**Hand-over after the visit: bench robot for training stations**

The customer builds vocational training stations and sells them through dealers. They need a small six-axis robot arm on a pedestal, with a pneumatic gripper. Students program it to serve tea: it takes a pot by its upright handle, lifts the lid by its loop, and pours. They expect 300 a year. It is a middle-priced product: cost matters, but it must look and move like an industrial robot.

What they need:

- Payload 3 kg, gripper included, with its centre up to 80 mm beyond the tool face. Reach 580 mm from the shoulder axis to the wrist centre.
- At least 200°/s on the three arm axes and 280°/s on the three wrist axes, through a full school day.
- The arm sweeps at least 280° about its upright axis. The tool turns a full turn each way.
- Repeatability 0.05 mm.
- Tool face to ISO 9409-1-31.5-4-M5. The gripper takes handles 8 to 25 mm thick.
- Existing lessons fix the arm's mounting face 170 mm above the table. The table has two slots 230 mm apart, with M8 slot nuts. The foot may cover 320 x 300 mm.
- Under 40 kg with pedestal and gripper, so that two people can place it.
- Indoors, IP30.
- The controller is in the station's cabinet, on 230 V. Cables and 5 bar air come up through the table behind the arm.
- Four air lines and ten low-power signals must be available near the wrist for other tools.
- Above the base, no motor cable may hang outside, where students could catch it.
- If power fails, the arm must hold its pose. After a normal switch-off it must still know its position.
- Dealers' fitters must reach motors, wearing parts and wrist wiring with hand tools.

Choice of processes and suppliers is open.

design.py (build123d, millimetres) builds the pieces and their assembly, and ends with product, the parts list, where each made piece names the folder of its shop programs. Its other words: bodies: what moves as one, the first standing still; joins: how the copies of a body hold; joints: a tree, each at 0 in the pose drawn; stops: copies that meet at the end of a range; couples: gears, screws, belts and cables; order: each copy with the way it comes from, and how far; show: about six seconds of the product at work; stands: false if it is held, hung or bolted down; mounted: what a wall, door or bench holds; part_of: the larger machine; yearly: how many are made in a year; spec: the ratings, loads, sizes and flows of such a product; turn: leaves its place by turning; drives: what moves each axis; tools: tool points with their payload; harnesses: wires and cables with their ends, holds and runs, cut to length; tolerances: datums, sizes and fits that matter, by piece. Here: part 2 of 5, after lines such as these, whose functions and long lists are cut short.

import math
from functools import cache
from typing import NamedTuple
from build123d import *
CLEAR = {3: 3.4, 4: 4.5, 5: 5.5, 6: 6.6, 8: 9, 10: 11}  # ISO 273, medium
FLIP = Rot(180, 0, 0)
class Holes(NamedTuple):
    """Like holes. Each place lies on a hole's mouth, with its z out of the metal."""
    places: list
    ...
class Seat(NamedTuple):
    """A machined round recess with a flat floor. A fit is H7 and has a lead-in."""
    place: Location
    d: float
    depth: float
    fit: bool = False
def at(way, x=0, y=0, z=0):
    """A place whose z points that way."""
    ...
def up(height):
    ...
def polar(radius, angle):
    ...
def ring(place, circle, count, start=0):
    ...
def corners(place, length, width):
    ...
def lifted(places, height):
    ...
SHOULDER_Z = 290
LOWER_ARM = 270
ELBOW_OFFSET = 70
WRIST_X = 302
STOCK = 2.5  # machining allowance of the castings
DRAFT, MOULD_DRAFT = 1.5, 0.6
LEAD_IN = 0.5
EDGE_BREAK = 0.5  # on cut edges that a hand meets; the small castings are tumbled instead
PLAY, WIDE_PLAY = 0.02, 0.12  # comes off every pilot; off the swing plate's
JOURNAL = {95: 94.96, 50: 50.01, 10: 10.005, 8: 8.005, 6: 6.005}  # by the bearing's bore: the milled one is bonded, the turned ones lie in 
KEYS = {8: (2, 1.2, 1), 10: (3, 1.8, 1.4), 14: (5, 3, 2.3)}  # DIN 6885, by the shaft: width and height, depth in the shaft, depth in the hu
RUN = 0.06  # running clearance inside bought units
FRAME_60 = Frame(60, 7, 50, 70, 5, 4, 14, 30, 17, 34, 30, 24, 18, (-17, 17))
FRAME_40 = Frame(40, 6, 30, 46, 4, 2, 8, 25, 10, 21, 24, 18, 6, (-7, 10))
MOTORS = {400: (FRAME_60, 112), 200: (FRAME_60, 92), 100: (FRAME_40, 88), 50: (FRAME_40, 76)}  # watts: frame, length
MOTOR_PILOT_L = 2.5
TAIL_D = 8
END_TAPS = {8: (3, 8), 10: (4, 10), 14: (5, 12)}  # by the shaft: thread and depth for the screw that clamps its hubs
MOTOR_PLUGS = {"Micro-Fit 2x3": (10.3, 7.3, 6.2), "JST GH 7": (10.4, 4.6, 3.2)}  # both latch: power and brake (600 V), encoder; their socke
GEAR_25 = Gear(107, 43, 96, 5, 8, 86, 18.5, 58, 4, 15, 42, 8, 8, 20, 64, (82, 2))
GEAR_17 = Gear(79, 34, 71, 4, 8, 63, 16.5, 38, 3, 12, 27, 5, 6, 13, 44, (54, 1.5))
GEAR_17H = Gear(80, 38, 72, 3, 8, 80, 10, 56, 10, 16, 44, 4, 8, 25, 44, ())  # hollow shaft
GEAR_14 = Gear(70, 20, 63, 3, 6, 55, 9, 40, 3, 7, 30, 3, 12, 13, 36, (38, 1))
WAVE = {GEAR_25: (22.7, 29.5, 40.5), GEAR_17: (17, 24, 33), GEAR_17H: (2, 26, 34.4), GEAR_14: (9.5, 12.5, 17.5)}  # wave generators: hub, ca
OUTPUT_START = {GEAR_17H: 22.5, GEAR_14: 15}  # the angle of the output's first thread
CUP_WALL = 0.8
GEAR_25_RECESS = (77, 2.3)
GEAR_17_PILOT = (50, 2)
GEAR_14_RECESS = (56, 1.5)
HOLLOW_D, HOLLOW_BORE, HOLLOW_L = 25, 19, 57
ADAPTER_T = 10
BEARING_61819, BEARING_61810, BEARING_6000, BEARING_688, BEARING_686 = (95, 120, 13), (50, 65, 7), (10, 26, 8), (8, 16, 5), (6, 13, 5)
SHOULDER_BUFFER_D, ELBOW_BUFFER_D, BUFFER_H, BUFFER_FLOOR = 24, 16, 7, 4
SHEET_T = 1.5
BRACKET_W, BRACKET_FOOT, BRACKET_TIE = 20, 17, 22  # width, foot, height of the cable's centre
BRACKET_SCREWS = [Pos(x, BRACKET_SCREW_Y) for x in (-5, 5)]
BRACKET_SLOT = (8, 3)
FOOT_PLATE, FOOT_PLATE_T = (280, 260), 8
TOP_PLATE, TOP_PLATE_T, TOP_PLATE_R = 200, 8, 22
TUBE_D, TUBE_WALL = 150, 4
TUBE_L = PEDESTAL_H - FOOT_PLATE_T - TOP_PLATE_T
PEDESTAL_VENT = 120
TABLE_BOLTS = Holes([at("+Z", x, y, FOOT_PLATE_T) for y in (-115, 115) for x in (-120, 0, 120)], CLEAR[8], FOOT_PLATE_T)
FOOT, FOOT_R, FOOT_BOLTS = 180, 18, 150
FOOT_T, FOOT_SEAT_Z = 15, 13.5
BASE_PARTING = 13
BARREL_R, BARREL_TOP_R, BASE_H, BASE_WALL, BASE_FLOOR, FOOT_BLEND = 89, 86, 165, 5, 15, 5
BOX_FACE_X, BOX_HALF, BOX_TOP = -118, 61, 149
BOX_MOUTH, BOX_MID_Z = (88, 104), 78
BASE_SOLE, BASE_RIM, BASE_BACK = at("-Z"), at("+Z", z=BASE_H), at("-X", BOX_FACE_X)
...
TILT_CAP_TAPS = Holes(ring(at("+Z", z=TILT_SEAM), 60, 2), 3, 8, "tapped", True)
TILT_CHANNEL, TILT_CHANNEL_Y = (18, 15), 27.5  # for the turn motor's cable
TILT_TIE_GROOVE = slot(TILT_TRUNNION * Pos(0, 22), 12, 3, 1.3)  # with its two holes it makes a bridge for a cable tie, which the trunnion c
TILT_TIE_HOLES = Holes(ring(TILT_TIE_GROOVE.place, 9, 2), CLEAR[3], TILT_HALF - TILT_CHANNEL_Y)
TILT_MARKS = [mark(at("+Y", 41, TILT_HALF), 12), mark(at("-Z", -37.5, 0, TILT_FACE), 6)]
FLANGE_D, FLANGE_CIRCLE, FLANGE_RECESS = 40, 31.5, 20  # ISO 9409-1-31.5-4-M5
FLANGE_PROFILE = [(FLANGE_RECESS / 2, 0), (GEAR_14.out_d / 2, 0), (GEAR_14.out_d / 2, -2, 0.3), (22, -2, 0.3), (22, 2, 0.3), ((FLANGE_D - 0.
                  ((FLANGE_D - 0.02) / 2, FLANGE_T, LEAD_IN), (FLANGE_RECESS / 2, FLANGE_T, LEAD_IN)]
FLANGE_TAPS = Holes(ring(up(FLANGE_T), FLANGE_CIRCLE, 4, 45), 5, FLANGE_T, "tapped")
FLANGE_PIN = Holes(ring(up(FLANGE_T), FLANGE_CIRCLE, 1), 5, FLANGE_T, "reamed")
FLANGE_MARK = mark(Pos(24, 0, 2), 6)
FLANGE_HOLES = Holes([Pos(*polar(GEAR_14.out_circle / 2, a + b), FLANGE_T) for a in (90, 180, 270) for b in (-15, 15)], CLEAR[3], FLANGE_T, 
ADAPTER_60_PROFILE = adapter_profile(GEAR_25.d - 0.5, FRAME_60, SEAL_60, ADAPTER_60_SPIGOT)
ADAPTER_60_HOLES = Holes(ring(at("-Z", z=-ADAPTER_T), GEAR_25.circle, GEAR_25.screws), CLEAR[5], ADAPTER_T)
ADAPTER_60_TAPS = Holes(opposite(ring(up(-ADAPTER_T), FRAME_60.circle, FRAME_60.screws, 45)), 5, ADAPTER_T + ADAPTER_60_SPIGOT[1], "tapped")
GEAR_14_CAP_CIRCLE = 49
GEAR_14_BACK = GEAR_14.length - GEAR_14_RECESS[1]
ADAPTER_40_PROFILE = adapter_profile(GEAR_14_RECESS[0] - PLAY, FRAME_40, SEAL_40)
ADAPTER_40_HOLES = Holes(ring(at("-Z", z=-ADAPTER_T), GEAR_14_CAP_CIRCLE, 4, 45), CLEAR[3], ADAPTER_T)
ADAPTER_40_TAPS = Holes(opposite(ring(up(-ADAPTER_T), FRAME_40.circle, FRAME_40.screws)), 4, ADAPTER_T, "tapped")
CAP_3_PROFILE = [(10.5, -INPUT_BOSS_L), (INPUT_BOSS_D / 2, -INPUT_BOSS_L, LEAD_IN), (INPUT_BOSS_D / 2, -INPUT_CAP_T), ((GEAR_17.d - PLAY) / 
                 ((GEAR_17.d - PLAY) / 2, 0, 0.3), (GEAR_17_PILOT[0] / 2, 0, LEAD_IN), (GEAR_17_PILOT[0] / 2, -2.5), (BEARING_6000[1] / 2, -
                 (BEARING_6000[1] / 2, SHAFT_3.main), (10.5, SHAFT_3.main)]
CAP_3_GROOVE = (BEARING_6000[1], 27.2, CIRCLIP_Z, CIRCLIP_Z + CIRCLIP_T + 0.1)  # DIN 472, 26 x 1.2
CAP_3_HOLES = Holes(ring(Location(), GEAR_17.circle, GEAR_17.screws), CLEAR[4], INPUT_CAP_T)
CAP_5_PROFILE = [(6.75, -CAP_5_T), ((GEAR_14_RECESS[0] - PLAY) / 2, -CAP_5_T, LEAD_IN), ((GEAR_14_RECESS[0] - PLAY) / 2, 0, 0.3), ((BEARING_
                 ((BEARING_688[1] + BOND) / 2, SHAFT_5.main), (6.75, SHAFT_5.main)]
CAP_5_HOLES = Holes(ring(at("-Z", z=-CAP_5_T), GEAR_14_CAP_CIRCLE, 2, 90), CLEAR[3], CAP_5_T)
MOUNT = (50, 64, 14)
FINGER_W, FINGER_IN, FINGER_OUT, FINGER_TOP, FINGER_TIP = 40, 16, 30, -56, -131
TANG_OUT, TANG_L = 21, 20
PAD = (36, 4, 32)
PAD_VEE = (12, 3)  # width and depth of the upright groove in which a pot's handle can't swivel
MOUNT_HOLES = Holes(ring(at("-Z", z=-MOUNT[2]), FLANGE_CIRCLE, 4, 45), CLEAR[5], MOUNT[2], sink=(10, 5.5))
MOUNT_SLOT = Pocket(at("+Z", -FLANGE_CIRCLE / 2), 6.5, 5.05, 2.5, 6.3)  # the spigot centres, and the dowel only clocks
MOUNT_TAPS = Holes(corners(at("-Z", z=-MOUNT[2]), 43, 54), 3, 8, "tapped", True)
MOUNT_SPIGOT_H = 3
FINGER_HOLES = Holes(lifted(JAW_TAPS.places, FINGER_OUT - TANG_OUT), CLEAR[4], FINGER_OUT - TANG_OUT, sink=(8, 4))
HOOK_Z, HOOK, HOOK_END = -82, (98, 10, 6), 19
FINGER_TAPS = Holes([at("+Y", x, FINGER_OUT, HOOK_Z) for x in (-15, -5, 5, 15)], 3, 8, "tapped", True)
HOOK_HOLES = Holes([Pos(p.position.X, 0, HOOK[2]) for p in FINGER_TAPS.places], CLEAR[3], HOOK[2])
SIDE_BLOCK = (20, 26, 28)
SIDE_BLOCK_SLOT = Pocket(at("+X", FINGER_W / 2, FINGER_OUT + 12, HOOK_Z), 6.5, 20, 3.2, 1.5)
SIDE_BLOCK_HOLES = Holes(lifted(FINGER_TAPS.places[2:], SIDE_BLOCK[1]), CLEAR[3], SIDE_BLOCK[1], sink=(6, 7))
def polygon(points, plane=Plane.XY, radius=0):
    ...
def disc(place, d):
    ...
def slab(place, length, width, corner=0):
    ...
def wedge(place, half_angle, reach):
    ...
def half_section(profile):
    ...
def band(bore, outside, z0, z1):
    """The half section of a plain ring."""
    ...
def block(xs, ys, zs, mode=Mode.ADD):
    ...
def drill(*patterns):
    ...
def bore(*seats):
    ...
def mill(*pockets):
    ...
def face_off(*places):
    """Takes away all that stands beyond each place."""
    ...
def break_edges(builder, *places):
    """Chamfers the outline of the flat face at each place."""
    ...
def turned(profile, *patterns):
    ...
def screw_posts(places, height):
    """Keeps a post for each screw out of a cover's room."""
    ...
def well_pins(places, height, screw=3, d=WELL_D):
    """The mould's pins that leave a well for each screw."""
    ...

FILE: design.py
# ---------------------------------------------------------------- pedestal


def make_pedestal_foot(as_cut=False):
    with BuildPart() as plate:
        extrude(slab(Location(), *FOOT_PLATE, 5), amount=FOOT_PLATE_T)
        Hole(PEDESTAL_VENT / 2)
        if not as_cut:
            chamfer(plate.faces().filter_by(Axis.Z).edges(), EDGE_BREAK)
        drill(TABLE_BOLTS)
    return plate.part


def make_pedestal_tube():
    with BuildPart() as tube:
        revolve(band(TUBE_D - 2 * TUBE_WALL, TUBE_D, 0, TUBE_L), Axis.Z)
    return tube.part


def make_pedestal_top(as_cut=False):
    with BuildPart() as plate:
        extrude(slab(Location(), TOP_PLATE, TOP_PLATE, TOP_PLATE_R), amount=-TOP_PLATE_T)
        Hole(PEDESTAL_VENT / 2)
        if not as_cut:
            chamfer(plate.faces().filter_by(Axis.Z).edges(), EDGE_BREAK)
        drill(Holes(lifted(BASE_BOLTS.places, -FOOT_SEAT_Z), BASE_BOLTS.d, TOP_PLATE_T), PEDESTAL_PINS)
    return plate.part


# ---------------------------------------------------------------- base


@cache
def base_skin():
    """The base as cast: foot, barrel, and the root of the connector box with axis 1's stop."""
    parting = up(BASE_PARTING)
    with BuildPart() as skin:
        length = -BOX_FACE_X + 2 * STOCK
        extrude(slab(parting * Pos(-length / 2, 0), length, 2 * BOX_HALF), amount=BOX_TOP - BASE_PARTING, taper=1.1)
        fillet(skin.edges().group_by(Axis.Z)[-1].filter_by(Axis.X), 6)
        revolve(half_section([(0, BASE_PARTING), (BARREL_R, BASE_PARTING), (BARREL_TOP_R, BASE_H + STOCK), (0, BASE_H + STOCK)]), Axis.Z)
        add(base_foot())
        add(foot_blend())
        extrude(stop_section(STOP_1 * up(-2)), amount=BASE_H + STOCK - BOX_TOP + 2, taper=1.1)
    return skin.part


def stop_section(place, inset=0):
    """A rib from the barrel out to a round post, which keeps the buffer on."""
    with BuildSketch(Plane(place)) as sketch:
        with Locations((STOP_1_POST_R, 0)):
            Circle(STOP_1_POST_D / 2 - inset)
            Rectangle(STOP_1_POST_R - BARREL_TOP_R + 3, STOP_1_RIB - 2 * inset, align=(Align.MAX, Align.CENTER))
    return sketch.sketch


def foot_blend():
    """Between barrel and foot. It runs out at the foot's sides."""
    with BuildPart() as blend:
        extrude(disc(up(FOOT_T - 1), 2 * (BARREL_R + FOOT_BLEND) - 1), amount=FOOT_BLEND + 1)
        with Locations(up(FOOT_T + FOOT_BLEND - 0.1)):
            Torus(BARREL_R + FOOT_BLEND - 0.3, FOOT_BLEND, mode=Mode.SUBTRACT)
        extrude(slab(up(FOOT_T - 1), FOOT - 1.6, FOOT - 1.6), amount=FOOT_BLEND + 1, taper=DRAFT, mode=Mode.INTERSECT)
    return blend.part


def base_foot():
    with BuildPart() as foot:
        extrude(slab(up(BASE_PARTING), FOOT, FOOT, FOOT_R), amount=FOOT_T - BASE_PARTING, taper=20)
        extrude(slab(at("-Z", z=BASE_PARTING), FOOT, FOOT, FOOT_R), amount=BASE_PARTING + STOCK, taper=DRAFT)
    return foot.part


@cache
def base_room():
    """The core: the ring in which the cable loop rolls, the motor's column, and the way to the connector box"""
    top, head = BASE_H + 2 * STOCK, COLUMN_TOP + STOCK
    with BuildPart() as room:
        revolve(polygon([(COLUMN_ROOT_R, BASE_FLOOR), (BARREL_R - BASE_WALL, BASE_FLOOR), (BARREL_TOP_R - BASE_WALL, top + 4), (COLUMN_HEAD_R, top + 4),
                         (COLUMN_HEAD_R, DECK_Z - 10), (COLUMN_R, DECK_Z - 34)], Plane.XZ, 5), Axis.Z)
        seat = GEAR_25.d / 2 - STOCK
        revolve(half_section([(0, -2 * STOCK), (COLUMN_BORE_R, -2 * STOCK), (COLUMN_BORE_R, DECK_Z + STOCK), (seat, DECK_Z + STOCK), (seat, head),
                              (COLUMN_HEAD_R + 8, head), (COLUMN_HEAD_R + 8, top + 4), (0, top + 4)]), Axis.Z)
        extrude(slab(at("-X", -COLUMN_HEAD_R - 1, 0, BOX_MID_Z + 2.5), 2 * (BOX_HALF - BASE_WALL - 2), BOX_TOP - BASE_PARTING - 2 * BASE_WALL, 5), amount=-BOX_FACE_X - COLUMN_HEAD_R - 15)
        extrude(slab(at("-X", -90, 0, BOX_MID_Z), *BOX_MOUTH, 10), amount=-BOX_FACE_X - 90 + 3 * STOCK)
        extrude(slab(at("-X", -20, 0, PLUG_WINDOW_Z), *PLUG_WINDOW, 8), amount=40)  # for the motor's plugs
    return room.part


def make_base():
    with BuildPart() as base:
        add(base_skin())
        add(base_room(), mode=Mode.SUBTRACT)
        face_off(BASE_SOLE, BASE_RIM, BASE_BACK)
        break_edges(base, BASE_SOLE, BASE_RIM, BASE_BACK)
        bore(BASE_COLUMN_FACE, BASE_GEAR_SEAT, BASE_LID_SEAT)
        mill(BASE_MARK)
        drill(BASE_GEAR_TAPS, BASE_SPOT_FACES, BASE_BOLTS, BASE_PINS, BASE_LID_TAPS, BASE_BRACKET_TAPS, BASE_BOX_TAPS, BASE_BOARD_TAPS, BASE_EARTH_TAP)
    return base.part


def make_bottom_lid():
    with BuildPart() as lid:
        extrude(disc(Location(), BASE_LID_SEAT.d - 1), amount=SHEET_T)
        drill(Holes(lifted(BASE_LID_TAPS.places, BASE_LID_SEAT.depth), CLEAR[3], SHEET_T))
    return lid.part


def make_turret_buffer():
    """Of 90 Shore A, stretched over the base's stop. The brim keeps it from rising"""
    with BuildPart() as buffer:
        extrude(wedge(Location(), TURRET_BUFFER_HALF, BRIM_R + 2), amount=TURRET_BUFFER_H)
        extrude(disc(Pos(STOP_1_POST_R, 0), STOP_1_POST_D + 8), amount=TURRET_BUFFER_H)
        extrude(disc(Location(), 2 * BARREL_TOP_R + 3), amount=TURRET_BUFFER_H, mode=Mode.SUBTRACT)
        fillet(buffer.edges().filter_by(Axis.Z).filter_by(lambda edge: abs(edge.center().Y) > 1), 1)
        extrude(stop_section(Location(), 0.3), amount=TURRET_BUFFER_H, taper=1.1, mode=Mode.SUBTRACT)
    return buffer.part


def box_outline(x, low, draft, wall=0):
    return slab(at("-X", x, 0, (low + BOX_COVER_Z[2]) / 2), 2 * (BOX_COVER_HALF + draft - wall), BOX_COVER_Z[2] - low + 2 * (draft - wall), 6 + draft - wall)


def box_body():
    with BuildPart() as body:
        loft([box_outline(*end) for end in BOX_ENDS])
    return body.part


def box_inside(x, low, draft):
    """The room's section. Each screw's post stands on a side wall, and blends into it both ways."""
    plane = Plane(at("-X", x))
    radius = BOX_POST_D / 2 + (BOX_FACE_X - x) * math.tan(math.radians(MOULD_DRAFT))
    with BuildSketch(plane) as sketch:
        add(plane.to_local_coords(box_outline(x, low, draft, BOX_COVER_WALL)))
        for place in BASE_BOX_TAPS.places:
            across, high, _ = plane.to_local_coords(place.position)
            side = math.copysign(BOX_COVER_HALF + draft - BOX_COVER_WALL, across)
            blend = side - math.copysign(BOX_BLEND, across)
            half = math.sqrt((radius + BOX_BLEND) ** 2 - (blend - across) ** 2)
            add(polygon([(across, high), (blend, high - half), (side, high - half), (side, high + half), (blend, high + half)]), mode=Mode.SUBTRACT)
            with Locations((across, high)):
                Circle(radius, mode=Mode.SUBTRACT)
            with Locations((blend, high - half), (blend, high + half)):
                Circle(BOX_BLEND)
    return sketch.sketch


def connector_box_room():
    with BuildPart() as room:
        loft([box_inside(*end) for end in BOX_ENDS], ruled=True)
        for place in BOX_INSERTS.places:
            extrude(slab(place * Pos(-math.copysign(2, place.position.Y), 0), 13, 9, 3), amount=-BOX_INSERTS.depth, taper=2, mode=Mode.SUBTRACT)
            roots = room.edges(Select.LAST).filter_by(lambda e: abs(e.center().Y) > BOX_COVER_HALF - BOX_COVER_WALL + 0.01 and e.length < 10)
            fillet(roots, BOX_BLEND)
    return room.part


def make_connector_box():
    with BuildPart() as box:
        add(box_body())
        add(connector_box_room(), mode=Mode.SUBTRACT)
        add(well_pins(BASE_BOX_TAPS.places, 70, 4, BOX_WELL_D), mode=Mode.SUBTRACT)
        drill(BOX_INSERTS)
    return box.part


def make_connector_plate():
    with BuildPart() as plate:
        extrude(slab(Location(), 2 * BOX_COVER_HALF, BOX_COVER_Z[2] - BOX_COVER_Z[1], 6), amount=-PLATE_T)
        drill(Holes(PLATE_SCREWS, CLEAR[3], PLATE_T), Holes(AIR_INLETS, 8.2, PLATE_T), Holes([USER_SOCKET], 12.2, PLATE_T), Holes([EARTH_STUD], CLEAR[4], PLATE_T))
        for place, shell, square in (POWER_SOCKET, SIGNAL_SOCKET):
            drill(Holes([place], shell + 0.4, PLATE_T), Holes(corners(place, square, square), 3, PLATE_T, "tapped"))
    return plate.part


def angle_section(plane, foot, leg):
    """A sheet bent once, with its outer corner at the origin."""
    with BuildSketch(plane) as sketch:
        Polygon((0, 0), (foot, 0), (foot, SHEET_T), (SHEET_T, SHEET_T), (SHEET_T, leg), (0, leg), align=None)
        fillet(sketch.vertices().sort_by_distance((SHEET_T, SHEET_T))[0], SHEET_T)
        fillet(sketch.vertices().sort_by_distance((0, 0))[0], 2 * SHEET_T)
    return sketch.sketch


def make_cable_bracket():
    with BuildPart() as bracket:
        extrude(angle_section(Plane.YZ, BRACKET_FOOT, BRACKET_TIE + 3), amount=BRACKET_W / 2, both=True)
        extrude(slab(at("+Y", z=BRACKET_TIE - 3 - BRACKET_SLOT[1] / 2), *BRACKET_SLOT, 1), amount=SHEET_T, mode=Mode.SUBTRACT)
        drill(Holes(lifted(BRACKET_SCREWS, SHEET_T), CLEAR[3], SHEET_T))
    return bracket.part


def make_board_bracket():
    heel = Plane((BOX_FACE_X, BOARD_PLATE_Y, BOARD_PLACE.position.Z), (0, 1, 0), (0, 0, 1))
    with BuildPart() as bracket:
        extrude(angle_section(heel, BOARD_FOOT[1], BOARD_LEG), amount=BOARD_FOOT[0] / 2, both=True)
        extrude(slab(at("+Y", BOX_FACE_X - (BOARD_LEG + BOARD_RELIEF) / 2, BOARD_PLATE_Y, BOARD_PLACE.position.Z), BOARD_LEG - BOARD_RELIEF, BOARD[0] + 4), amount=SHEET_T)
        drill(Holes(lifted(BASE_BOARD_TAPS.places, SHEET_T), CLEAR[3], SHEET_T), Holes([BOARD_PLACE * Pos(x, y, -BOARD_LIFT) for x, y in BOARD_HOLES], STANDOFF_D, SHEET_T))
    return bracket.part


def make_encoder_board():
    with BuildPart() as board:
        extrude(slab(Location(), *BOARD), amount=BOARD_T)
        with Locations(*BOARD_HOLES, *CELL_HOLDER_HOLES):
            Hole(1.6)
    return board.part


# ---------------------------------------------------------------- turret


def make_swing_plate():
    with BuildPart() as plate:
        revolve(half_section(SWING_PROFILE), Axis.Z)
        with BuildSketch(Plane.XY.offset(BRIM_Z)):
            Circle(BRIM_R + 1)
            add(wedge(Rot(0, 0, LUG_ANGLE), LUG_HALF, 2 * BRIM_R), mode=Mode.SUBTRACT)
        extrude(amount=LUG_Z - BRIM_Z, mode=Mode.SUBTRACT)
        bore(*SWING_WINDOWS)
        mill(SWING_MARK)
        drill(SWING_HUB_HOLES, SWING_RIM_HOLES, SWING_PIN, SWING_BRACKET_TAPS)
    return plate.part


def leaning(seam, y):
    """Tips a cover's side at y inward about its seam, for the mould's draft."""
    edge = seam * Pos(0, y)
    return edge * Rot(math.copysign(MOULD_DRAFT, y), 0, 0) * edge.inverse()


def drafted(outline, half, edge, inset=0, seam=None):
    """A body with flat sides and round edges, drafted both ways from y = 0. outline(y, inset) is its side view."""
    lean = inset + half * math.tan(math.radians(DRAFT))
    with BuildPart() as body:
        near, far = ((leaning(seam, y) if seam else Location()) * outline(y, lean) for y in (-half, half))
        loft([near, outline(0, inset), far], ruled=True)
        sides = body.faces().sort_by(Axis.Y)
        fillet(sides[0].edges() + sides[-1].edges(), edge)
    return body.part


def turret_outline(y, inset):
    """The drum on its neck."""
    with BuildSketch(Plane.XZ.offset(-y)) as sketch:
        with BuildLine():
            drop = math.sqrt((DRUM_R + NECK_BLEND) ** 2 - (NECK_HALF + NECK_BLEND) ** 2)
            x, z = polar(DRUM_R - inset, -math.degrees(math.atan2(drop, NECK_HALF + NECK_BLEND)))
            side, waist = NECK_HALF - inset, SHOULDER_Z - drop
            Polyline((-side, waist), (-side, TURRET_Z + 5), (side, TURRET_Z + 5), (side, waist))
            RadiusArc((side, waist), (x, SHOULDER_Z + z), NECK_BLEND + inset)
            ThreePointArc((x, SHOULDER_Z + z), (0, SHOULDER_Z + DRUM_R - inset), (-x, SHOULDER_Z + z))
            RadiusArc((-x, SHOULDER_Z + z), (-side, waist), NECK_BLEND + inset)
        make_face()
    return sketch.sketch


@cache
def turret_skin():
    with BuildPart() as skin:
        with BuildSketch(Plane.XZ) as dome:
            with BuildLine():
                Polyline(DOME_TOP, (0, DOME_TOP[1]), (0, TURRET_Z - STOCK), (BRIM_R, TURRET_Z - STOCK), DOME_EDGE)
                ThreePointArc(DOME_EDGE, DOME_MID, DOME_TOP)
            make_face()
            fillet(dome.vertices().sort_by_distance(DOME_EDGE)[0], 8)
        revolve(axis=Axis.Z)
        add(drafted(turret_outline, TURRET_HALF, TURRET_EDGE))
        crown = skin.faces().filter_by(lambda f: f.geom_type != GeomType.PLANE).sort_by_distance((0, *DOME_MID))[0]
        fillet([e for e in crown.edges() if e.bounding_box().min.Z > DOME_MID[1]], 7)
        extrude(disc(at("+Y", 0, SPIGOT_END_Y - STOCK, SHOULDER_Z), SPIGOT_COLLAR_D - 1), amount=30, taper=-DRAFT)
        for place in TURRET_BUFFER_TAPS.places:
            extrude(disc(place * up(-6), SHOULDER_BUFFER_D + 1), amount=6 + STOCK, taper=3)
        extrude(disc(TURRET_MARK.place * Pos(1, 0, -11), 11), amount=11, taper=3)
    return skin.part


@cache
def turret_room():
    """The core: under the dome, up the neck and round the shoulder motor"""
    inner = TURRET_HALF - TURRET_WALL
    pilot = SWING_SPIGOT_D / 2 - STOCK
    with BuildPart() as room:
        extrude(slab(up(195), 2 * (NECK_HALF - TURRET_WALL - 1), 2 * inner, 5), amount=SHOULDER_Z - 195)
        extrude(disc(at("+Y", 0, -inner, SHOULDER_Z), 2 * (DRUM_R - TURRET_WALL - 1)), amount=2 * inner)
        extrude(disc(at("+Y", 0, TURRET_DECK_Y - TURRET_DECK_T, SHOULDER_Z), GEAR_25.d + 12), amount=40, mode=Mode.SUBTRACT)
        extrude(disc(at("+Y", 0, SPIGOT_END_Y - 2 * STOCK, SHOULDER_Z), 2 * COLUMN_BORE_R), amount=120)
        extrude(disc(at("+Y", 0, TURRET_DECK_Y + STOCK, SHOULDER_Z), GEAR_25.d - 2 * STOCK), amount=TURRET_HALF - TURRET_DECK_Y)
        revolve(half_section([(0, TURRET_Z - 2 * STOCK), (pilot, TURRET_Z - 2 * STOCK), (pilot, 195), (68, 202.5), (50, 207), (0, 207)]), Axis.Z)
        for place in TURRET_BUFFER_TAPS.places:
            extrude(slab(place, 22, 18, 6), amount=-18, mode=Mode.SUBTRACT)
        for place in TURRET_ANCHOR_TAPS.places:
            extrude(slab(place * up(STOCK), 10, 12, 4), amount=-16, mode=Mode.SUBTRACT)
    return room.part


def make_turret():
    with BuildPart() as turret:
        add(turret_skin())
        add(turret_room(), mode=Mode.SUBTRACT)
        face_off(TURRET_SOLE)
        break_edges(turret, TURRET_SOLE)
        journal, width = JOURNAL[BEARING_61819[0]] / 2, BEARING_61819[2]
        with Locations(SPIGOT_END):
            add(turned([(0, 5), (0, 0), (journal, 0, LEAD_IN), (journal, -width), (DRUM_R, -width), (DRUM_R, 5)]), mode=Mode.SUBTRACT)
        bore(TURRET_PILOT, TURRET_GEAR_FACE, TURRET_GEAR_SEAT, TURRET_CABLE_WAY, *TURRET_BUFFER_SEATS)
        mill(TURRET_FLAT, TURRET_MARK)
        drill(TURRET_RIM_TAPS, TURRET_PIN, TURRET_GEAR_TAPS, TURRET_BUFFER_TAPS, TURRET_ANCHOR_TAPS)
    return turret.part


def make_anchor_plate():
    length, width, thickness = ANCHOR_PLATE
    with BuildPart() as plate:
        extrude(slab(Pos(0, ANCHOR_CLIP.position.Y / 2), length, width, 5), amount=thickness)
        drill(Holes(lifted(ANCHOR_SCREWS, thickness), CLEAR[4], thickness), ANCHOR_TAPS)
    return plate.part


# ---------------------------------------------------------------- lower arm


def cheek_outline(plane, inset=0):
    """Round at the shoulder, narrowing in a long hollow curve to straight sides, round at the elbow."""
    waist = math.sqrt((CHEEK_R + CHEEK_BLEND) ** 2 - (CHEEK_TOP_R + CHEEK_BLEND) ** 2)
    x, z = polar(CHEEK_R - inset, math.degrees(math.atan2(waist, CHEEK_TOP_R + CHEEK_BLEND)))
    side = CHEEK_TOP_R - inset
    with BuildSketch(plane) as sketch:
        with BuildLine():
            ThreePointArc((-x, z), (0, inset - CHEEK_R), (x, z))
            RadiusArc((x, z), (side, waist), CHEEK_BLEND + inset)
            Line((side, waist), (side, LOWER_ARM))
            ThreePointArc((side, LOWER_ARM), (0, LOWER_ARM + side), (-side, LOWER_ARM))
            Line((-side, LOWER_ARM), (-side, waist))
            RadiusArc((-side, waist), (-x, z), CHEEK_BLEND + inset)
        make_face()
    return sketch.sketch


def cheek_tray(side):
    """The hollow of a cheek, round its pads and bosses"""
    way = "+Y" if side > 0 else "-Y"
    level = lambda y, x=0, z=0: at(way, x, side * y, z)
    with BuildPart() as tray:
        loft([cheek_outline(Plane(level(CHEEK_FLOOR)), CHEEK_WALL + 0.5), cheek_outline(Plane(level(CHEEK_RIM + STOCK)), CHEEK_WALL - 0.2)])
        fillet(tray.edges().group_by(Axis.Y)[0 if side > 0 else -1], 2)
        root = CHEEK_FLOOR - 1
        extrude(disc(level(root), 2 * CHEEK_R - 5), amount=CHEEK_RING - root, taper=2, mode=Mode.SUBTRACT)
        extrude(slab(level(root, 0, BRIDGE_Z), 120, 86), amount=CHEEK_PAD + 2 - root, taper=20, mode=Mode.SUBTRACT)
        extrude(slab(level(root, 0, LOWER_ARM), 120, 112), amount=CHEEK_ELBOW_PAD - root, taper=20, mode=Mode.SUBTRACT)
        for x, z in ARM_COVER_SPOTS:
            longer = 8 * (z < BRIDGE_Z)  # runs into the shoulder's ring
            extrude(slab(level(root, x + math.copysign(5, x), z - longer / 2), 22, 12 + longer, 5.5), amount=CHEEK_RIM + 3 - root, taper=2, mode=Mode.SUBTRACT)
        for x, z in STOP_2_SPOTS + STOP_3_SPOTS if side < 0 else ():
            extrude(disc(level(root, x, z), 21), amount=CHEEK_ELBOW_PAD - root, taper=20, mode=Mode.SUBTRACT)
        if side < 0:
            extrude(disc(CHEEK_BRACKET_FACE.place, CHEEK_BRACKET_FACE.d - 4), amount=-4.5, taper=-20, mode=Mode.SUBTRACT)
    return tray.part


def bridge_blend():
    """Where the bridge's top and underside run into the drive cheek."""
    wide, high = BRIDGE
    with BuildPart() as blend:
        extrude(slab(at("-Y", 0, CHEEK_IN + 1, BRIDGE_Z), wide - 1, high + 2 * BRIDGE_BLEND - 1, BRIDGE_R + BRIDGE_BLEND), amount=BRIDGE_BLEND + 1, taper=20)
        for side in (1, -1):
            hollow = at("+X", 0, CHEEK_IN - BRIDGE_BLEND + 0.1, BRIDGE_Z + side * (high / 2 + BRIDGE_BLEND - 0.3))
            extrude(disc(hollow, 2 * BRIDGE_BLEND), amount=wide, both=True, mode=Mode.SUBTRACT)
    return blend.part


@cache
def cheek_skin(side):
    """A cheek as cast. The drive cheek (side 1) has the hub and the bridge."""
    way = "+Y" if side > 0 else "-Y"
    inner = CHEEK_IN if side > 0 else CHEEK_IN - STOCK
    with BuildPart() as skin:
        loft([cheek_outline(Plane(at(way, 0, side * y)), inset) for y, inset in ((inner, -0.2), (CHEEK_FLOOR, -0.4), (CHEEK_RIM + STOCK, 0))], ruled=True)
        fillet(skin.edges().group_by(Axis.Y)[0 if side > 0 else -1], 3 if side > 0 else 2)
        add(cheek_tray(side), mode=Mode.SUBTRACT)
        if side > 0:
            with Locations(at("+Y")):
                add(turned([(0, CHEEK_RING), (HUB_BELL_R + 1, CHEEK_RING), (HUB_BELL_R, 85, 2), (HUB_R + 2, 85), (HUB_R, HUB_Y + STOCK), (0, HUB_Y + STOCK)]))
            extrude(slab(at("-Y", 0, CHEEK_IN, BRIDGE_Z), *BRIDGE, BRIDGE_R), amount=2 * CHEEK_IN + STOCK, taper=1)
            add(bridge_blend())
            extrude(disc(CHEEK_CAP_SEAT.place, 2 * CHEEK_TOP_R - 7), amount=STOCK, taper=20)
        for lip in CHEEK_LIPS if side < 0 else ():
            with Locations(at(way, 0, -CHEEK_FLOOR, lip.place.position.Z)):
                r = lip.d / 2 - STOCK
                add(turned([(0, -20), (r + 0.7, -20), (r, 0), (r + 0.7, 20), (0, 20)]), mode=Mode.SUBTRACT)
    return skin.part


@cache
def drive_cheek_rooms():
    """The cores: the bridge, in which the elbow motor lies, and the bell over the shoulder's reducer"""
    wide, high = BRIDGE_ROOM
    flange, nose = (seat.d / 2 - STOCK for seat in CHEEK_GEAR_ROOMS)
    step, floor = CHEEK_GEAR_ROOMS[1].place.position.Y - STOCK, CHEEK_HUB_SEAT.place.position.Y - STOCK
    with BuildPart() as room:
        loft([slab(at("+Y", 0, y, BRIDGE_Z), wide, high + more, 4) for y, more in ((-CHEEK_IN - 2 * STOCK, -2), (CHEEK_PAD + 2, 2))])
        with Locations(at("+Y")):
            add(turned([(0, CHEEK_IN - 1), (flange, CHEEK_IN - 1), (flange - 0.5, step), (nose, step), (nose - 0.5, floor), (0, floor)]))
    return room.part


def face_rim(side):
    """Faces a cheek's rim and cover bosses, round the hub."""
    with BuildSketch(Plane(CHEEK_RIMS[side])) as sketch:
        Rectangle(200, 700)
        Circle(HUB_BELL_R + 4, mode=Mode.SUBTRACT)
    extrude(sketch.sketch, amount=2 * STOCK, mode=Mode.SUBTRACT)

def make_drive_cheek():
    with BuildPart() as cheek:
        add(cheek_skin(1))
        add(drive_cheek_rooms(), mode=Mode.SUBTRACT)
        face_rim(1)
        break_edges(cheek, CHEEK_RIMS[1])
        face_off(at("+Y", 0, HUB_Y), at("-Y", 0, -CHEEK_IN))
        bore(*CHEEK_GEAR_ROOMS, CHEEK_HUB_SEAT, CHEEK_ELBOW_FACE, CHEEK_CAP_SEAT, CHEEK_CAP_HOLE)
        mill(CHEEK_POCKETS[1])
        drill(CHEEK_HUB_HOLES, CHEEK_GEAR_HOLES, CHEEK_MOTOR_TAPS, CHEEK_COVER_TAPS[1], BRIDGE_TAPS, BRIDGE_PINS)
    return cheek.part


def make_cable_cheek():
    with BuildPart() as cheek:
        add(cheek_skin(-1))
        face_rim(-1)
        face_off(CABLE_CHEEK_FACE)
        break_edges(cheek, CHEEK_RIMS[-1], CABLE_CHEEK_FACE)
        bore(*CHEEK_BEARING_SEATS, *CHEEK_LIPS, CHEEK_BRACKET_FACE)
        mill(CHEEK_POCKETS[-1], CHEEK_WINDOW, *CHEEK_MARKS)
        drill(CHEEK_BRIDGE_HOLES, CHEEK_BRIDGE_PINS, SHOULDER_STOP_TAPS, ELBOW_STOP_TAPS, CHEEK_BRACKET_TAPS, CHEEK_COVER_TAPS[-1])
    return cheek.part


def arm_crown(wall=0):
    """The lower arm's cover is crowned, and higher at the shoulder. It lies on z = 0 with the arm along y."""
    high, low = ARM_COVER_H
    slope = math.degrees(math.atan2(low - high, LOWER_ARM))
    with BuildPart() as crown:
        loft([cheek_outline(Plane(up(share * (high - wall)) * Rot(share * slope, 0, 0)), inset + wall * (1 - share / 2)) for inset, share in ARM_CROWN])
    return crown.part


def arm_cover_room():
    with BuildPart() as room:
        add(arm_crown(COVER_WALL))
        screw_posts([Pos(*spot) for spot in ARM_COVER_SPOTS], 40)
    return room.part


def make_arm_cover():
    with BuildPart() as cover:
        add(arm_crown())
        add(arm_cover_room(), mode=Mode.SUBTRACT)
        add(well_pins([Pos(*spot) for spot in ARM_COVER_SPOTS], 40), mode=Mode.SUBTRACT)
    return cover.part


# ---------------------------------------------------------------- elbow


def elbow_outline(y, inset):
    """Side view of the elbow housing with its cover. It runs on past the front face, and down into the drum."""
    front = ELBOW_FRONT + 50
    with BuildSketch(Plane.XZ.offset(-y)) as sketch:
        Polygon((front, ELBOW_CHIN), (front, ELBOW_TOP + 1), (ELBOW_REAR, ELBOW_TOP - 2), (ELBOW_REAR, 24), (-25, -30), (36, -30), (52, ELBOW_CHIN), align=None)
        fillet(sketch.vertices(), 24)
        if inset:
            offset(amount=-inset)
    return sketch.sketch


@cache
def elbow_body(wall):
    return drafted(elbow_outline, ELBOW_HALF - wall, ELBOW_EDGE - wall, wall, SEAM)


@cache
def elbow_skin():
    with BuildPart() as skin:
        add(elbow_body(0))
        face_off(at("+X", ELBOW_FRONT + STOCK + 1) * Rot(0, DRAFT, 0), at("+X", ELBOW_FRONT + STOCK + 1) * Rot(0, -DRAFT, 0))
        face_off(SEAM * up(STOCK + 1) * Rot(DRAFT, 0, 0), SEAM * up(STOCK + 1) * Rot(-DRAFT, 0, 0))
        end = ELBOW_DRUM_HALF + STOCK
        with Locations(at("+Y")):
            add(turned([(0, -end), (ELBOW_R - 1.2, -end), (ELBOW_R, 0), (ELBOW_R - 1.2, end), (0, end)]))
        extrude(disc(ELBOW_GEAR_ROOM.place * up(STOCK), ELBOW_GEAR_ROOM.d - 2 * STOCK), amount=-ELBOW_GEAR_ROOM.depth, taper=2, mode=Mode.SUBTRACT)
        for place in ELBOW_BUFFER_TAPS.places:
            extrude(disc(place * up(-8), ELBOW_BUFFER_D + 1.5), amount=10, taper=3)
    return skin.part


@cache
def elbow_room():
    """The core: the drum's cable side, the room of the roll motor, and the mouth to the roll housing"""
    with BuildPart() as room:
        add(elbow_body(ELBOW_WALL))
        face_off(at("+X", ELBOW_FRONT - ELBOW_FRONT_T))
        extrude(disc(at("+Y", 0, 8 - ELBOW_DRUM_HALF), 2 * (ELBOW_R - ELBOW_WALL - 1)), amount=70)
        extrude(disc(at("+Y", 0, ELBOW_WEB_Y + 3), GEAR_17.d + 13), amount=50, mode=Mode.SUBTRACT)
        extrude(disc(at("+Y", 0, ELBOW_WEB_Y - 2), 42), amount=6, taper=-30, mode=Mode.SUBTRACT)
        extrude(slab(ELBOW_SHELF_FACE.place, 48, 13, 3), amount=-15, mode=Mode.SUBTRACT)
        for place in ELBOW_COVER_TAPS.places:
            extrude(slab(place * Pos(0, math.copysign(4, place.position.Y), 5), 10, 18, 4.5), amount=-19, mode=Mode.SUBTRACT)
        for taps, d in ((ELBOW_BUFFER_TAPS, 15), (ELBOW_FRONT_TAPS, 13)):
            for place in taps.places:
                extrude(disc(place, d), amount=-taps.depth - 5, mode=Mode.SUBTRACT)
        extrude(slab(ELBOW_MOUTH.place * up(-20), ELBOW_MOUTH.length - 2 * STOCK, ELBOW_MOUTH.width - 2 * STOCK, 6), amount=20 + 2 * STOCK)
        extrude(disc(ELBOW_TRUNNION * up(2 * STOCK), TRUNNION_PILOT - 2 * STOCK), amount=-20)
    return room.part


def make_elbow_housing():
    with BuildPart() as housing:
        add(elbow_skin())
        add(elbow_room(), mode=Mode.SUBTRACT)
        face_off(SEAM, at("+X", ELBOW_FRONT), at("+Y", 0, ELBOW_DRUM_HALF), ELBOW_TRUNNION)
        bore(ELBOW_GEAR_ROOM, ELBOW_HUB_SEAT, ELBOW_TRUNNION_SEAT, ELBOW_WEB_FACE, *ELBOW_BUFFER_SEATS)
        mill(ELBOW_SHELF_FACE, ELBOW_MOUTH, ELBOW_MARK)
        drill(ELBOW_DATUM, ELBOW_HUB_HOLES, ELBOW_TRUNNION_TAPS, ELBOW_BUFFER_TAPS, ELBOW_BRACKET_TAPS, ELBOW_FRONT_TAPS, ELBOW_PINS, ELBOW_COVER_TAPS)
    return housing.part


def elbow_cover_room():
    with BuildPart() as room:
        add(elbow_body(COVER_WALL))
        screw_posts(ELBOW_COVER_TAPS.places, 100)
    return room.part


def make_elbow_cover():
    with BuildPart() as cover:
        add(elbow_body(0))
        face_off(SEAM * FLIP, at("+X", ELBOW_FRONT - 0.5))
        add(elbow_cover_room(), mode=Mode.SUBTRACT)
        add(well_pins(ELBOW_COVER_TAPS.places, 100), mode=Mode.SUBTRACT)
    return cover.part


@cache
def roll_skin():
    """Square where it meets the elbow housing, round where the forearm turns on it."""
    middle, back = (ELBOW_CHIN + ELBOW_TOP) / 2, ELBOW_FRONT - STOCK
    with BuildPart() as skin:
        loft([slab(at("+X", back, 0, middle), 2 * ELBOW_HALF + 1, ELBOW_TOP - ELBOW_CHIN, ELBOW_EDGE),
              slab(at("+X", ELBOW_FRONT + 18, 0, middle - 4), 2 * ELBOW_HALF, ELBOW_TOP - ELBOW_CHIN - 9, ELBOW_EDGE + 3),
              slab(at("+X", ROLL_FRONT + STOCK, 0, ELBOW_OFFSET), 2 * FOREARM_NECK_R + 1, 2 * FOREARM_NECK_R + 1, ROLL_FRONT_R)])
    return skin.part


def make_roll_housing():
    with BuildPart() as housing:
        add(roll_skin())
        face_off(at("-X", ELBOW_FRONT), at("+X", ROLL_FRONT))
        bore(ROLL_GEAR_SEAT, ROLL_MOUTH)
        mill(*ROLL_NOTCHES, ROLL_MARK)
        drill(ROLL_GEAR_TAPS, ROLL_HOLES, ROLL_PINS, ROLL_SPACER_TAPS)
    return housing.part


# ---------------------------------------------------------------- forearm


def forearm_outline(y, inset, rear, corner=0):
    """Side view of the forearm: it tapers a little toward the round end of the fork."""
    slope = math.degrees(math.atan2(FOREARM_REAR_HALF - FOREARM_TIP_R, WRIST_X - FOREARM_REAR))
    x, z = polar(FOREARM_TIP_R - inset, 90 - slope)
    half = z + (WRIST_X + x - rear) * math.tan(math.radians(slope))
    with BuildSketch(Plane.XZ.offset(-y)) as sketch:
        with BuildLine():
            Polyline((WRIST_X + x, z), (rear, half), (rear, -half), (WRIST_X + x, -z))
            ThreePointArc((WRIST_X + x, -z), (WRIST_X + FOREARM_TIP_R - inset, 0), (WRIST_X + x, z))
        make_face()
        if corner:
            fillet(sketch.vertices().group_by(Axis.X)[0], corner)
    return sketch.sketch


@cache
def forearm_skin():
    rear = FOREARM_REAR - STOCK
    with BuildPart() as skin:
        loft([forearm_outline(y, FOREARM_CROWN * (y / FOREARM_RIM) ** 2, rear - 5) for y in (-FOREARM_RIM - STOCK, 0, FOREARM_RIM + STOCK)])
        revolve(polygon([(rear - 2, 0), (rear - 2, FOREARM_NECK_R - 2), (FOREARM_REAR + 2, FOREARM_NECK_R + 1), (FOREARM_COVER_X + 6, 70), (400, 70), (400, 0)]), Axis.X, mode=Mode.INTERSECT)
        face_off(*[at("-X", rear - 1) * Rot(0, lean, 0) for lean in (-DRAFT, DRAFT)])
    return skin.part


def fork_gap():
    """Between the prongs. Behind their hubs it widens, for the turn reducer's flange."""
    with BuildPart() as gap:
        for x, half in ((FORK_X, FORK_ROOT), (FORK_RELIEF_X, FORK_RELIEF)):
            extrude(slab(at("+Z", x + 55), 110, 2 * half, 7.5), amount=50, both=True)
        for hub in (at("+Y", WRIST_X, FORK_HALF), at("-Y", WRIST_X, -FORK_HALF)):
            extrude(disc(hub, 76), amount=FORK_RELIEF - FORK_HALF + 1, taper=-20, mode=Mode.SUBTRACT)
    return gap.part


@cache
def forearm_room():
    """The core: the room of the bend motor, the trays of both prongs, and the gap between them."""
    inset, (rear, front), floor = FOREARM_CROWN + FOREARM_WALL, FOREARM_ROOM_X, FORK_TRAY
    with BuildPart() as room:
        extrude(forearm_outline(0, inset, rear, 7), amount=FOREARM_RIM + 2 * STOCK, both=True)
        block((front, 400), (-floor, floor), (-50, 50), Mode.SUBTRACT)
        block((0, 400), (FORK_HALF - 4, floor), (-50, 50), Mode.SUBTRACT)
        block((0, 400), (-floor, floor), (AIR_CEILING_Z, 50), Mode.SUBTRACT)
        extrude(disc(at("-X", FOREARM_BOSS_X + 1.5), FOREARM_BOSS_D), amount=5, mode=Mode.SUBTRACT)
        for place in FOREARM_COVER_TAPS[1].places + FOREARM_COVER_TAPS[-1].places:
            extrude(slab(place * Pos(0, math.copysign(4, place.position.Z), STOCK), 10, 17, 4.5), amount=-16, mode=Mode.SUBTRACT)
        extrude(slab(FORK_MOTOR_POCKET.place, FRAME_40.size + 4.5, FRAME_40.size + 4, 3), amount=-16)
        extrude(disc(at("+X", front - 1), ACCESS_D), amount=10)
        add(fork_gap())
    return room.part


def make_forearm():
    with BuildPart() as forearm:
        add(forearm_skin())
        add(forearm_room(), mode=Mode.SUBTRACT)
        face_off(at("-X", FOREARM_REAR), at("+Y", 0, FOREARM_RIM), at("-Y", 0, -FOREARM_RIM))
        bore(FOREARM_HUB_SEAT, FORK_GEAR_ROOM, FORK_GEAR_SEAT, FORK_BEARING_SEAT)
        mill(FOREARM_SCREW_SEAT, FORK_MOTOR_POCKET, AIR_DECK, FOREARM_MARK, FORK_MARK)
        drill(FOREARM_HUB_HOLES, FOREARM_SLEEVE_HOLE, FOREARM_SLEEVE_TAPS, FORK_GEAR_TAPS, FORK_MOTOR_TAPS, FORK_TIE_TAP, AIR_PORTS, USER_HOLE, *FOREARM_COVER_TAPS.values())
    return forearm.part


def forearm_crown(wall=0):
    with BuildPart() as crown:
        loft([forearm_outline(FOREARM_RIM + share * (FOREARM_COVER_H - wall), FOREARM_CROWN + inset + wall * (1 - share / 2), FOREARM_COVER_X + inset / 2 + wall, 9 - wall)
              for inset, share in FOREARM_FACETS])
    return crown.part


def forearm_cover_room():
    with BuildPart() as room:
        add(forearm_crown(COVER_WALL))
        screw_posts(FOREARM_COVER_TAPS[1].places, 25)
    return room.part


def make_forearm_cover():
    """The same on both sides."""
    with BuildPart() as cover:
        add(forearm_crown())
        add(forearm_cover_room(), mode=Mode.SUBTRACT)
        add(well_pins(FOREARM_COVER_TAPS[1].places, 25), mode=Mode.SUBTRACT)
    return cover.part


def make_cable_sleeve():
    """Keeps the harness, which fills under half of it, off the roll reducer's hollow shaft. Its tongue takes the tie"""
    with BuildPart() as sleeve:
        revolve(half_section(SLEEVE_PROFILE), Axis.Z)
        block((-SLEEVE_D, SLEEVE_D), (SLEEVE_TONGUE_Y, SLEEVE_D), (SLEEVE_FLANGE[1], SLEEVE_NOSE[1]), Mode.SUBTRACT)
        drill(SLEEVE_HOLES)
    return sleeve.part


# ---------------------------------------------------------------- wrist


def tilt_outline(y, inset):
    """Side view of the tilt housing with its cap: a belly round axis 5. It runs on below the face."""
    face, belly, top = TILT_SIDE
    with BuildSketch(Plane.XZ.offset(-y)) as sketch:
        low = TILT_FACE - 20
        right = [(face - 4, low), (belly, -8), (belly - 1, TILT_SEAM + 2), (top, TILT_TOP)]
        Polygon(*right, *[(-x, z) for x, z in reversed(right)], align=None)
        levels = sketch.vertices().group_by(Axis.Y)
        fillet(levels[1] + levels[2], 40)
        levels = sketch.vertices().group_by(Axis.Y)
        fillet(levels[0] + levels[-1], 11)
        if inset:
            offset(amount=-inset)
    return sketch.sketch


@cache
def tilt_body():
    return drafted(tilt_outline, TILT_HALF + 2, TILT_EDGE)


@cache
def tilt_skin():
    with BuildPart() as skin:
        add(tilt_body())
        face_off(*[place * Rot(lean, 0, 0) for place in (at("-Z", z=TILT_FACE - STOCK), at("+Z", z=TILT_SEAM + STOCK)) for lean in (-DRAFT, DRAFT)])
    return skin.part


@cache
def tilt_room():
    """The core: the room of the turn motor, and the channel of its cable"""
    top = TILT_SEAM + 2 * STOCK
    with BuildPart() as room:
        extrude(polygon([(-34, -32), (34, -32), (39, -8), (38, top + 4), (-38, top + 4), (-39, -8)], Plane.XZ, 4), amount=TILT_ROOM_HALF, both=True)
        sides = room.faces().sort_by(Axis.Y)
        fillet(sides[0].edges() + sides[-1].edges(), 3)
        for place in TILT_CAP_TAPS.places:
            extrude(slab(place * Pos(math.copysign(8, place.position.X), 0, STOCK), 25, 9, 4), amount=-15, mode=Mode.SUBTRACT)
        extrude(disc(up(TILT_FACE - 2 * STOCK), TILT_BORE.d - 2 * STOCK), amount=17.5)
        extrude(disc(TILT_TRUNNION * up(2 * STOCK), TRUNNION_PILOT - 2 * STOCK), amount=-20)
        extrude(slab(Pos(0, TILT_CHANNEL[1] / 2 - TILT_CHANNEL_Y), *TILT_CHANNEL, 3), amount=top)
    return room.part


def make_tilt_housing():
    with BuildPart() as housing:
        add(tilt_skin())
        add(tilt_room(), mode=Mode.SUBTRACT)
        face_off(at("-Z", z=TILT_FACE), at("+Z", z=TILT_SEAM), at("+Y", 0, TILT_HALF), TILT_TRUNNION)
        bore(TILT_BORE, TILT_HUB_SEAT, TILT_TRUNNION_SEAT, TILT_WEB_FACE)
        mill(TILT_TIE_GROOVE, *TILT_MARKS)
        drill(TILT_DATUM, TILT_GEAR_TAPS, TILT_HUB_HOLES, TILT_TRUNNION_TAPS, TILT_TIE_HOLES, TILT_CAP_TAPS)
    return housing.part


def tilt_cap_room():
    with BuildPart() as room:
        add(drafted(tilt_outline, TILT_HALF - COVER_WALL, TILT_EDGE - COVER_WALL - 1, COVER_WALL, up(TILT_SEAM)))
        screw_posts(TILT_CAP_TAPS.places, 50)
    return room.part


def tilt_cap_body():
    with BuildPart() as body:
        add(tilt_body())
        face_off(at("-Z", z=TILT_SEAM), *[leaning(up(TILT_SEAM), y) * at(side, 0, y) for side, y in (("+Y", TILT_HALF), ("-Y", -TILT_HALF))])
    return body.part


def make_tilt_cap():
    with BuildPart() as cap:
        add(tilt_cap_body())
        add(tilt_cap_room(), mode=Mode.SUBTRACT)
        add(well_pins(TILT_CAP_TAPS.places, 50), mode=Mode.SUBTRACT)
    return cap.part


def make_tool_flange():
    with BuildPart() as flange:
        revolve(half_section(FLANGE_PROFILE), Axis.Z)
        mill(FLANGE_MARK)
        drill(FLANGE_TAPS, FLANGE_PIN, FLANGE_HOLES)
    return flange.part


# ---------------------------------------------------------------- made parts of the drives


def make_motor_adapter_60():
    with BuildPart() as adapter:
        revolve(half_section(ADAPTER_60_PROFILE), Axis.Z)
        drill(ADAPTER_60_HOLES, ADAPTER_60_TAPS)
    return adapter.part


def make_motor_adapter_40():
    with BuildPart() as adapter:
        revolve(half_section(ADAPTER_40_PROFILE), Axis.Z)
        drill(ADAPTER_40_HOLES, ADAPTER_40_TAPS)
    return adapter.part


def make_elbow_input_cap():
    with BuildPart() as cap:
        revolve(half_section(CAP_3_PROFILE), Axis.Z)
        revolve(band(*CAP_3_GROOVE), Axis.Z, mode=Mode.SUBTRACT)
        drill(CAP_3_HOLES)
    return cap.part


def make_bend_input_cap():
    with BuildPart() as cap:
        revolve(half_section(CAP_5_PROFILE), Axis.Z)
        drill(CAP_5_HOLES)
    return cap.part


def make_trunnion():
    with BuildPart() as trunnion:
        revolve(half_section(TRUNNION_PROFILE), Axis.Z)
        drill(TRUNNION_HOLES)
    return trunnion.part


def make_input_shaft(sizes):
    with BuildPart() as shaft:
        revolve(half_section(sizes.profile), Axis.Z)
        mill(*sizes.keyways)
        drill(sizes.tap)
    return shaft.part


def motor_taps(frame, thickness):
    return Holes(ring(up(thickness), frame.circle, frame.screws, 45), frame.screw, thickness, "tapped")


def motor_plate(size, frame, slots, screw, slot_angle):
    """Carries a motor. It slides on its slots to set the belt's tension or the gears' backlash."""
    with BuildPart() as plate:
        with BuildSketch():
            RectangleRounded(size[0], size[1], size[2])
            Circle(frame.pilot / 2 + 0.1, mode=Mode.SUBTRACT)
            with Locations(*slots):
                SlotCenterToCenter(2, CLEAR[screw], rotation=slot_angle, mode=Mode.SUBTRACT)
        extrude(amount=size[2])
        drill(motor_taps(frame, size[2]))
    return plate.part


def make_elbow_motor_plate():
    return motor_plate(PLATE_3, FRAME_60, corners(Location(), *PLATE_3_SLOTS), 4, 90)


def make_roll_motor_plate():
    return motor_plate(PLATE_4, FRAME_40, PLATE_4_SLOTS, 3, 90)


def make_bend_motor_plate():
    return motor_plate(PLATE_5, FRAME_40, PLATE_5_SLOTS, 3, 0)


# ---------------------------------------------------------------- made parts of the gripper


def make_gripper_mount():
    with BuildPart() as mount:
        extrude(slab(Location(), MOUNT[0], MOUNT[1], 3), amount=-MOUNT[2])
        revolve(half_section([(0, 0), ((FLANGE_RECESS - PLAY) / 2, 0), ((FLANGE_RECESS - PLAY) / 2, MOUNT_SPIGOT_H, LEAD_IN), (0, MOUNT_SPIGOT_H)]), Axis.Z)
        mill(MOUNT_SLOT)
        drill(MOUNT_HOLES, MOUNT_TAPS)
    return mount.part


def make_finger():
    with BuildPart() as finger:
        step = FINGER_TOP - TANG_L
        extrude(polygon([(FINGER_IN, FINGER_TIP), (FINGER_OUT, FINGER_TIP), (FINGER_OUT, FINGER_TOP), (TANG_OUT, FINGER_TOP), (TANG_OUT, step), (FINGER_IN, step)], Plane.YZ),
                amount=FINGER_W / 2, both=True)
        drill(FINGER_HOLES, FINGER_TAPS)
    return finger.part


def make_finger_pad():
    with BuildPart() as pad:
        extrude(slab(Location(), PAD[0], PAD[2], 2), amount=PAD[1])
        wide, deep = PAD_VEE
        extrude(polygon([(-wide / 2, PAD[1]), (0, PAD[1] - deep), (wide / 2, PAD[1])], Plane.XZ), amount=PAD[2], both=True, mode=Mode.SUBTRACT)
    return pad.part


def make_hook_bar():
    """Reaches back from the near finger, to lift a lid by its loop."""
    with BuildPart() as bar:
        extrude(slab(Pos(HOOK_END - HOOK[0] / 2, 0), HOOK[0], HOOK[1], 2), amount=HOOK[2])
        drill(HOOK_HOLES)
    return bar.part


def make_side_block():
    with BuildPart() as side:
        extrude(slab(at("+Y", (FINGER_W - SIDE_BLOCK[0]) / 2, FINGER_OUT, HOOK_Z), SIDE_BLOCK[0], SIDE_BLOCK[2]), amount=SIDE_BLOCK[1])
        mill(SIDE_BLOCK_SLOT)
        drill(SIDE_BLOCK_HOLES)
    return side.part


# ---------------------------------------------------------------- bought servo motors: face on z = 0, shaft toward +z


def motor_section(frame, z, relieved):
    with BuildSketch(Plane.XY.offset(z)) as sketch:
        Rectangle(frame.size, frame.size)
        Circle(frame.circle / 2 + frame.screw, mode=Mode.INTERSECT)
        with PolarLocations(frame.circle / 2 + 3 * relieved, 4, 45):
            if relieved:
                SlotCenterToCenter(6, 2 * frame.screw + 1, mode=Mode.SUBTRACT)
            else:
                Circle(CLEAR[frame.screw] / 2, mode=Mode.SUBTRACT)
    return sketch.sketch


def stator_length(watts):
    frame, length = MOTORS[watts]
    return length - frame.brake_l - frame.encoder_l

def shaft_steps(frame, gear):
    """Where the shaft's shoulder and its end lie. On a reducer, the wave generator is clamped against the shoulder."""
    if not gear:
        return 2, frame.shaft_l
    hub, _, end = WAVE[gear]
    return gear_back(gear) + ADAPTER_T - end, gear_back(gear) + ADAPTER_T - hub - 0.3


def shaft_end_tap(frame, gear):
    return Holes([up(shaft_steps(frame, gear)[1])], *END_TAPS[frame.shaft], "tapped")


def hub_keyway(bore_d):
    width, _, depth = KEYS[bore_d]
    block((0, bore_d / 2 + depth), (-width / 2, width / 2), (-50, 50), Mode.SUBTRACT)


@cache
def make_motor_stator(watts):
    frame, body = MOTORS[watts][0], stator_length(watts)
    with BuildPart() as stator:
        extrude(motor_section(frame, 0, False), amount=-frame.flange)
        extrude(motor_section(frame, -frame.flange, True), amount=frame.flange - body)
        extrude(disc(Location(), frame.pilot - PLAY), amount=MOTOR_PILOT_L)
        extrude(disc(up(-8), frame.rotor + 1), amount=-body, mode=Mode.SUBTRACT)
        Hole((frame.land + RUN) / 2)
    return stator.part


@cache
def make_motor_rotor(watts, gear=None):
    """With its key, on the +x side."""
    frame, body = MOTORS[watts][0], stator_length(watts)
    (shoulder, end), (key, sunk, _), r = shaft_steps(frame, gear), KEYS[frame.shaft], frame.shaft / 2
    tail = -body - frame.brake_l - 4
    with BuildPart() as rotor:
        revolve(half_section([(0, tail), (TAIL_D / 2, tail), (TAIL_D / 2, 0.1 - body), (frame.rotor / 2, 0.1 - body), (frame.rotor / 2, -8.1), (frame.land / 2, -8.1),
                              (frame.land / 2, shoulder), (r, shoulder), (r, end, LEAD_IN), (0, end)]), Axis.Z)
        block((r - sunk, r - sunk + key), (-key / 2, key / 2), (shoulder + (0.7 if gear else 4), end - 1))
        if gear:
            drill(shaft_end_tap(frame, gear))
    return rotor.part


@cache
def make_motor_brake(watts):
    frame = MOTORS[watts][0]
    with BuildPart() as brake:
        extrude(motor_section(frame, -stator_length(watts), True), amount=-frame.brake_l)
        Hole((TAIL_D + RUN) / 2, depth=200)
    return brake.part


def motor_sockets(watts):
    """The mouths of the power and the encoder socket. Those of the elbow's and the wrist's motors look backward, the others' sideways."""
    frame, length = MOTORS[watts]
    if watts in (200, 50):
        return [at("-Z", side * frame.size / 5, 9, -length) for side in (-1, 1)]
    return [at("-Y", x, -frame.ledge, frame.encoder_l / 2 - length - 2) for x in frame.sockets]


@cache
def make_motor_encoder(watts):
    frame, length = MOTORS[watts]
    half, front = frame.size / 2 - 2, frame.encoder_l - length
    with BuildPart() as encoder:
        extrude(slab(Pos(0, (half - frame.ledge) / 2, front), 2 * half, half + frame.ledge, frame.size / 20), amount=-frame.encoder_l)
        extrude(motor_section(frame, front, True), amount=-frame.encoder_l, mode=Mode.INTERSECT)
        extrude(disc(up(front), TAIL_D + 1), amount=-5, mode=Mode.SUBTRACT)
        for place, (wide, high, deep) in zip(motor_sockets(watts), MOTOR_PLUGS.values()):
            extrude(slab(place, wide, high), amount=-deep, mode=Mode.SUBTRACT)
    return encoder.part


# ---------------------------------------------------------------- bought strain wave units: output face on z = 0, input toward -z


def gear_back(gear):
    """How far behind the output face the adapter lies."""
    return GEAR_14_BACK if gear is GEAR_14 else gear.length


def cup_end(gear):
    return gear_back(gear) - {GEAR_25: 2.5, GEAR_17H: 4}.get(gear, 0.5)


def race(gear, gap):
    """The crossed roller bearing's vee, from the output's side."""
    r, middle = (gear.out_d - PLAY) / 2 + gap, -(gear.out_proud + gear.out_l) / 2
    half = (gear.out_l - gear.out_proud) / 3
    return [(r, middle + half), (r + half, middle), (r, middle - half)]


def output_taps(gear):
    return Holes(ring(Location(), gear.out_circle, gear.out_screws, OUTPUT_START.get(gear, 0)), gear.out_screw, min(gear.out_l - 0.5, 12), "tapped")


def housing_taps(gear):
    if gear is GEAR_14:
        return Holes(ring(at("-Z", z=-GEAR_14_BACK), GEAR_14_CAP_CIRCLE, 4), 3, 7.5, "tapped")
    return Holes(ring(at("-Z", z=-gear.length), gear.circle, gear.screws), gear.screw, gear.length - gear.nose_l, "tapped")


def flange_holes(gear):
    return Holes(ring(up(-gear.nose_l), gear.circle, gear.screws, 22.5 if gear is GEAR_17H else 0), CLEAR[gear.screw], gear.length - gear.nose_l)


@cache
def make_circular_spline(gear):
    """With the housing and the crossed roller bearing's outer ring."""
    r, cup = race(gear, RUN / 2)[0][0], gear.cup_d / 2 + 0.2
    shoulder = -gear.out_l + (0.3 if cup > r else -0.3)
    nose = [(gear.nose_d / 2 - PLAY / 2, -gear.nose_l), (gear.nose_d / 2 - PLAY / 2, -gear.out_proud, LEAD_IN)] if gear.nose_d < gear.d else []
    with BuildPart() as spline:
        revolve(half_section([(r, -gear.out_proud), *race(gear, RUN / 2), (r, shoulder), (cup, shoulder), (cup, -gear.length),
                              ((gear.d - PLAY) / 2, -gear.length, 0.3), ((gear.d - PLAY) / 2, -gear.nose_l, 0.3), *nose]), Axis.Z)
        drill(housing_taps(gear) if gear is GEAR_17 else flange_holes(gear))
        if gear is GEAR_17:
            revolve(band(2 * cup, GEAR_17_PILOT[0] - PLAY, -gear.length - GEAR_17_PILOT[1], -gear.length), Axis.Z)
        if gear is GEAR_17H:
            revolve(band(HOLLOW_D + RUN, 2 * cup, -gear.length, 3.5 - gear.length), Axis.Z)
        if gear is GEAR_25:
            bore(Seat(at("-Z", z=-gear.length), *GEAR_25_RECESS))
        if gear is GEAR_14:
            bore(Seat(at("-Z", z=-gear.length), *GEAR_14_RECESS))
            drill(housing_taps(gear))
        if gear.oring:
            inside, cord = gear.oring
            revolve(band(inside - 0.4 * cord, inside + 2.4 * cord, -gear_back(gear), 0.8 * cord - gear_back(gear)), Axis.Z, mode=Mode.SUBTRACT)
    return spline.part


@cache
def make_flexspline(gear):
    """The cup, with the output flange and the crossed roller bearing's inner ring."""
    r, cup, end, hole = (gear.out_d - PLAY) / 2, gear.cup_d / 2, -cup_end(gear), (gear.out_bore + RUN * (gear is GEAR_17H)) / 2
    floor = -gear.out_l - CUP_WALL
    with BuildPart() as spline:
        revolve(half_section([(hole, 0), (r, 0, 0.3), *race(gear, 0), (r, -gear.out_l), (cup, -gear.out_l), (cup, end), (cup - CUP_WALL, end), (cup - CUP_WALL, floor), (hole, floor)]), Axis.Z)
        if gear is not GEAR_17H:
            extrude(disc(Location(), gear.out_bore), amount=-2)  # keeps the grease in
        drill(output_taps(gear))
    return spline.part
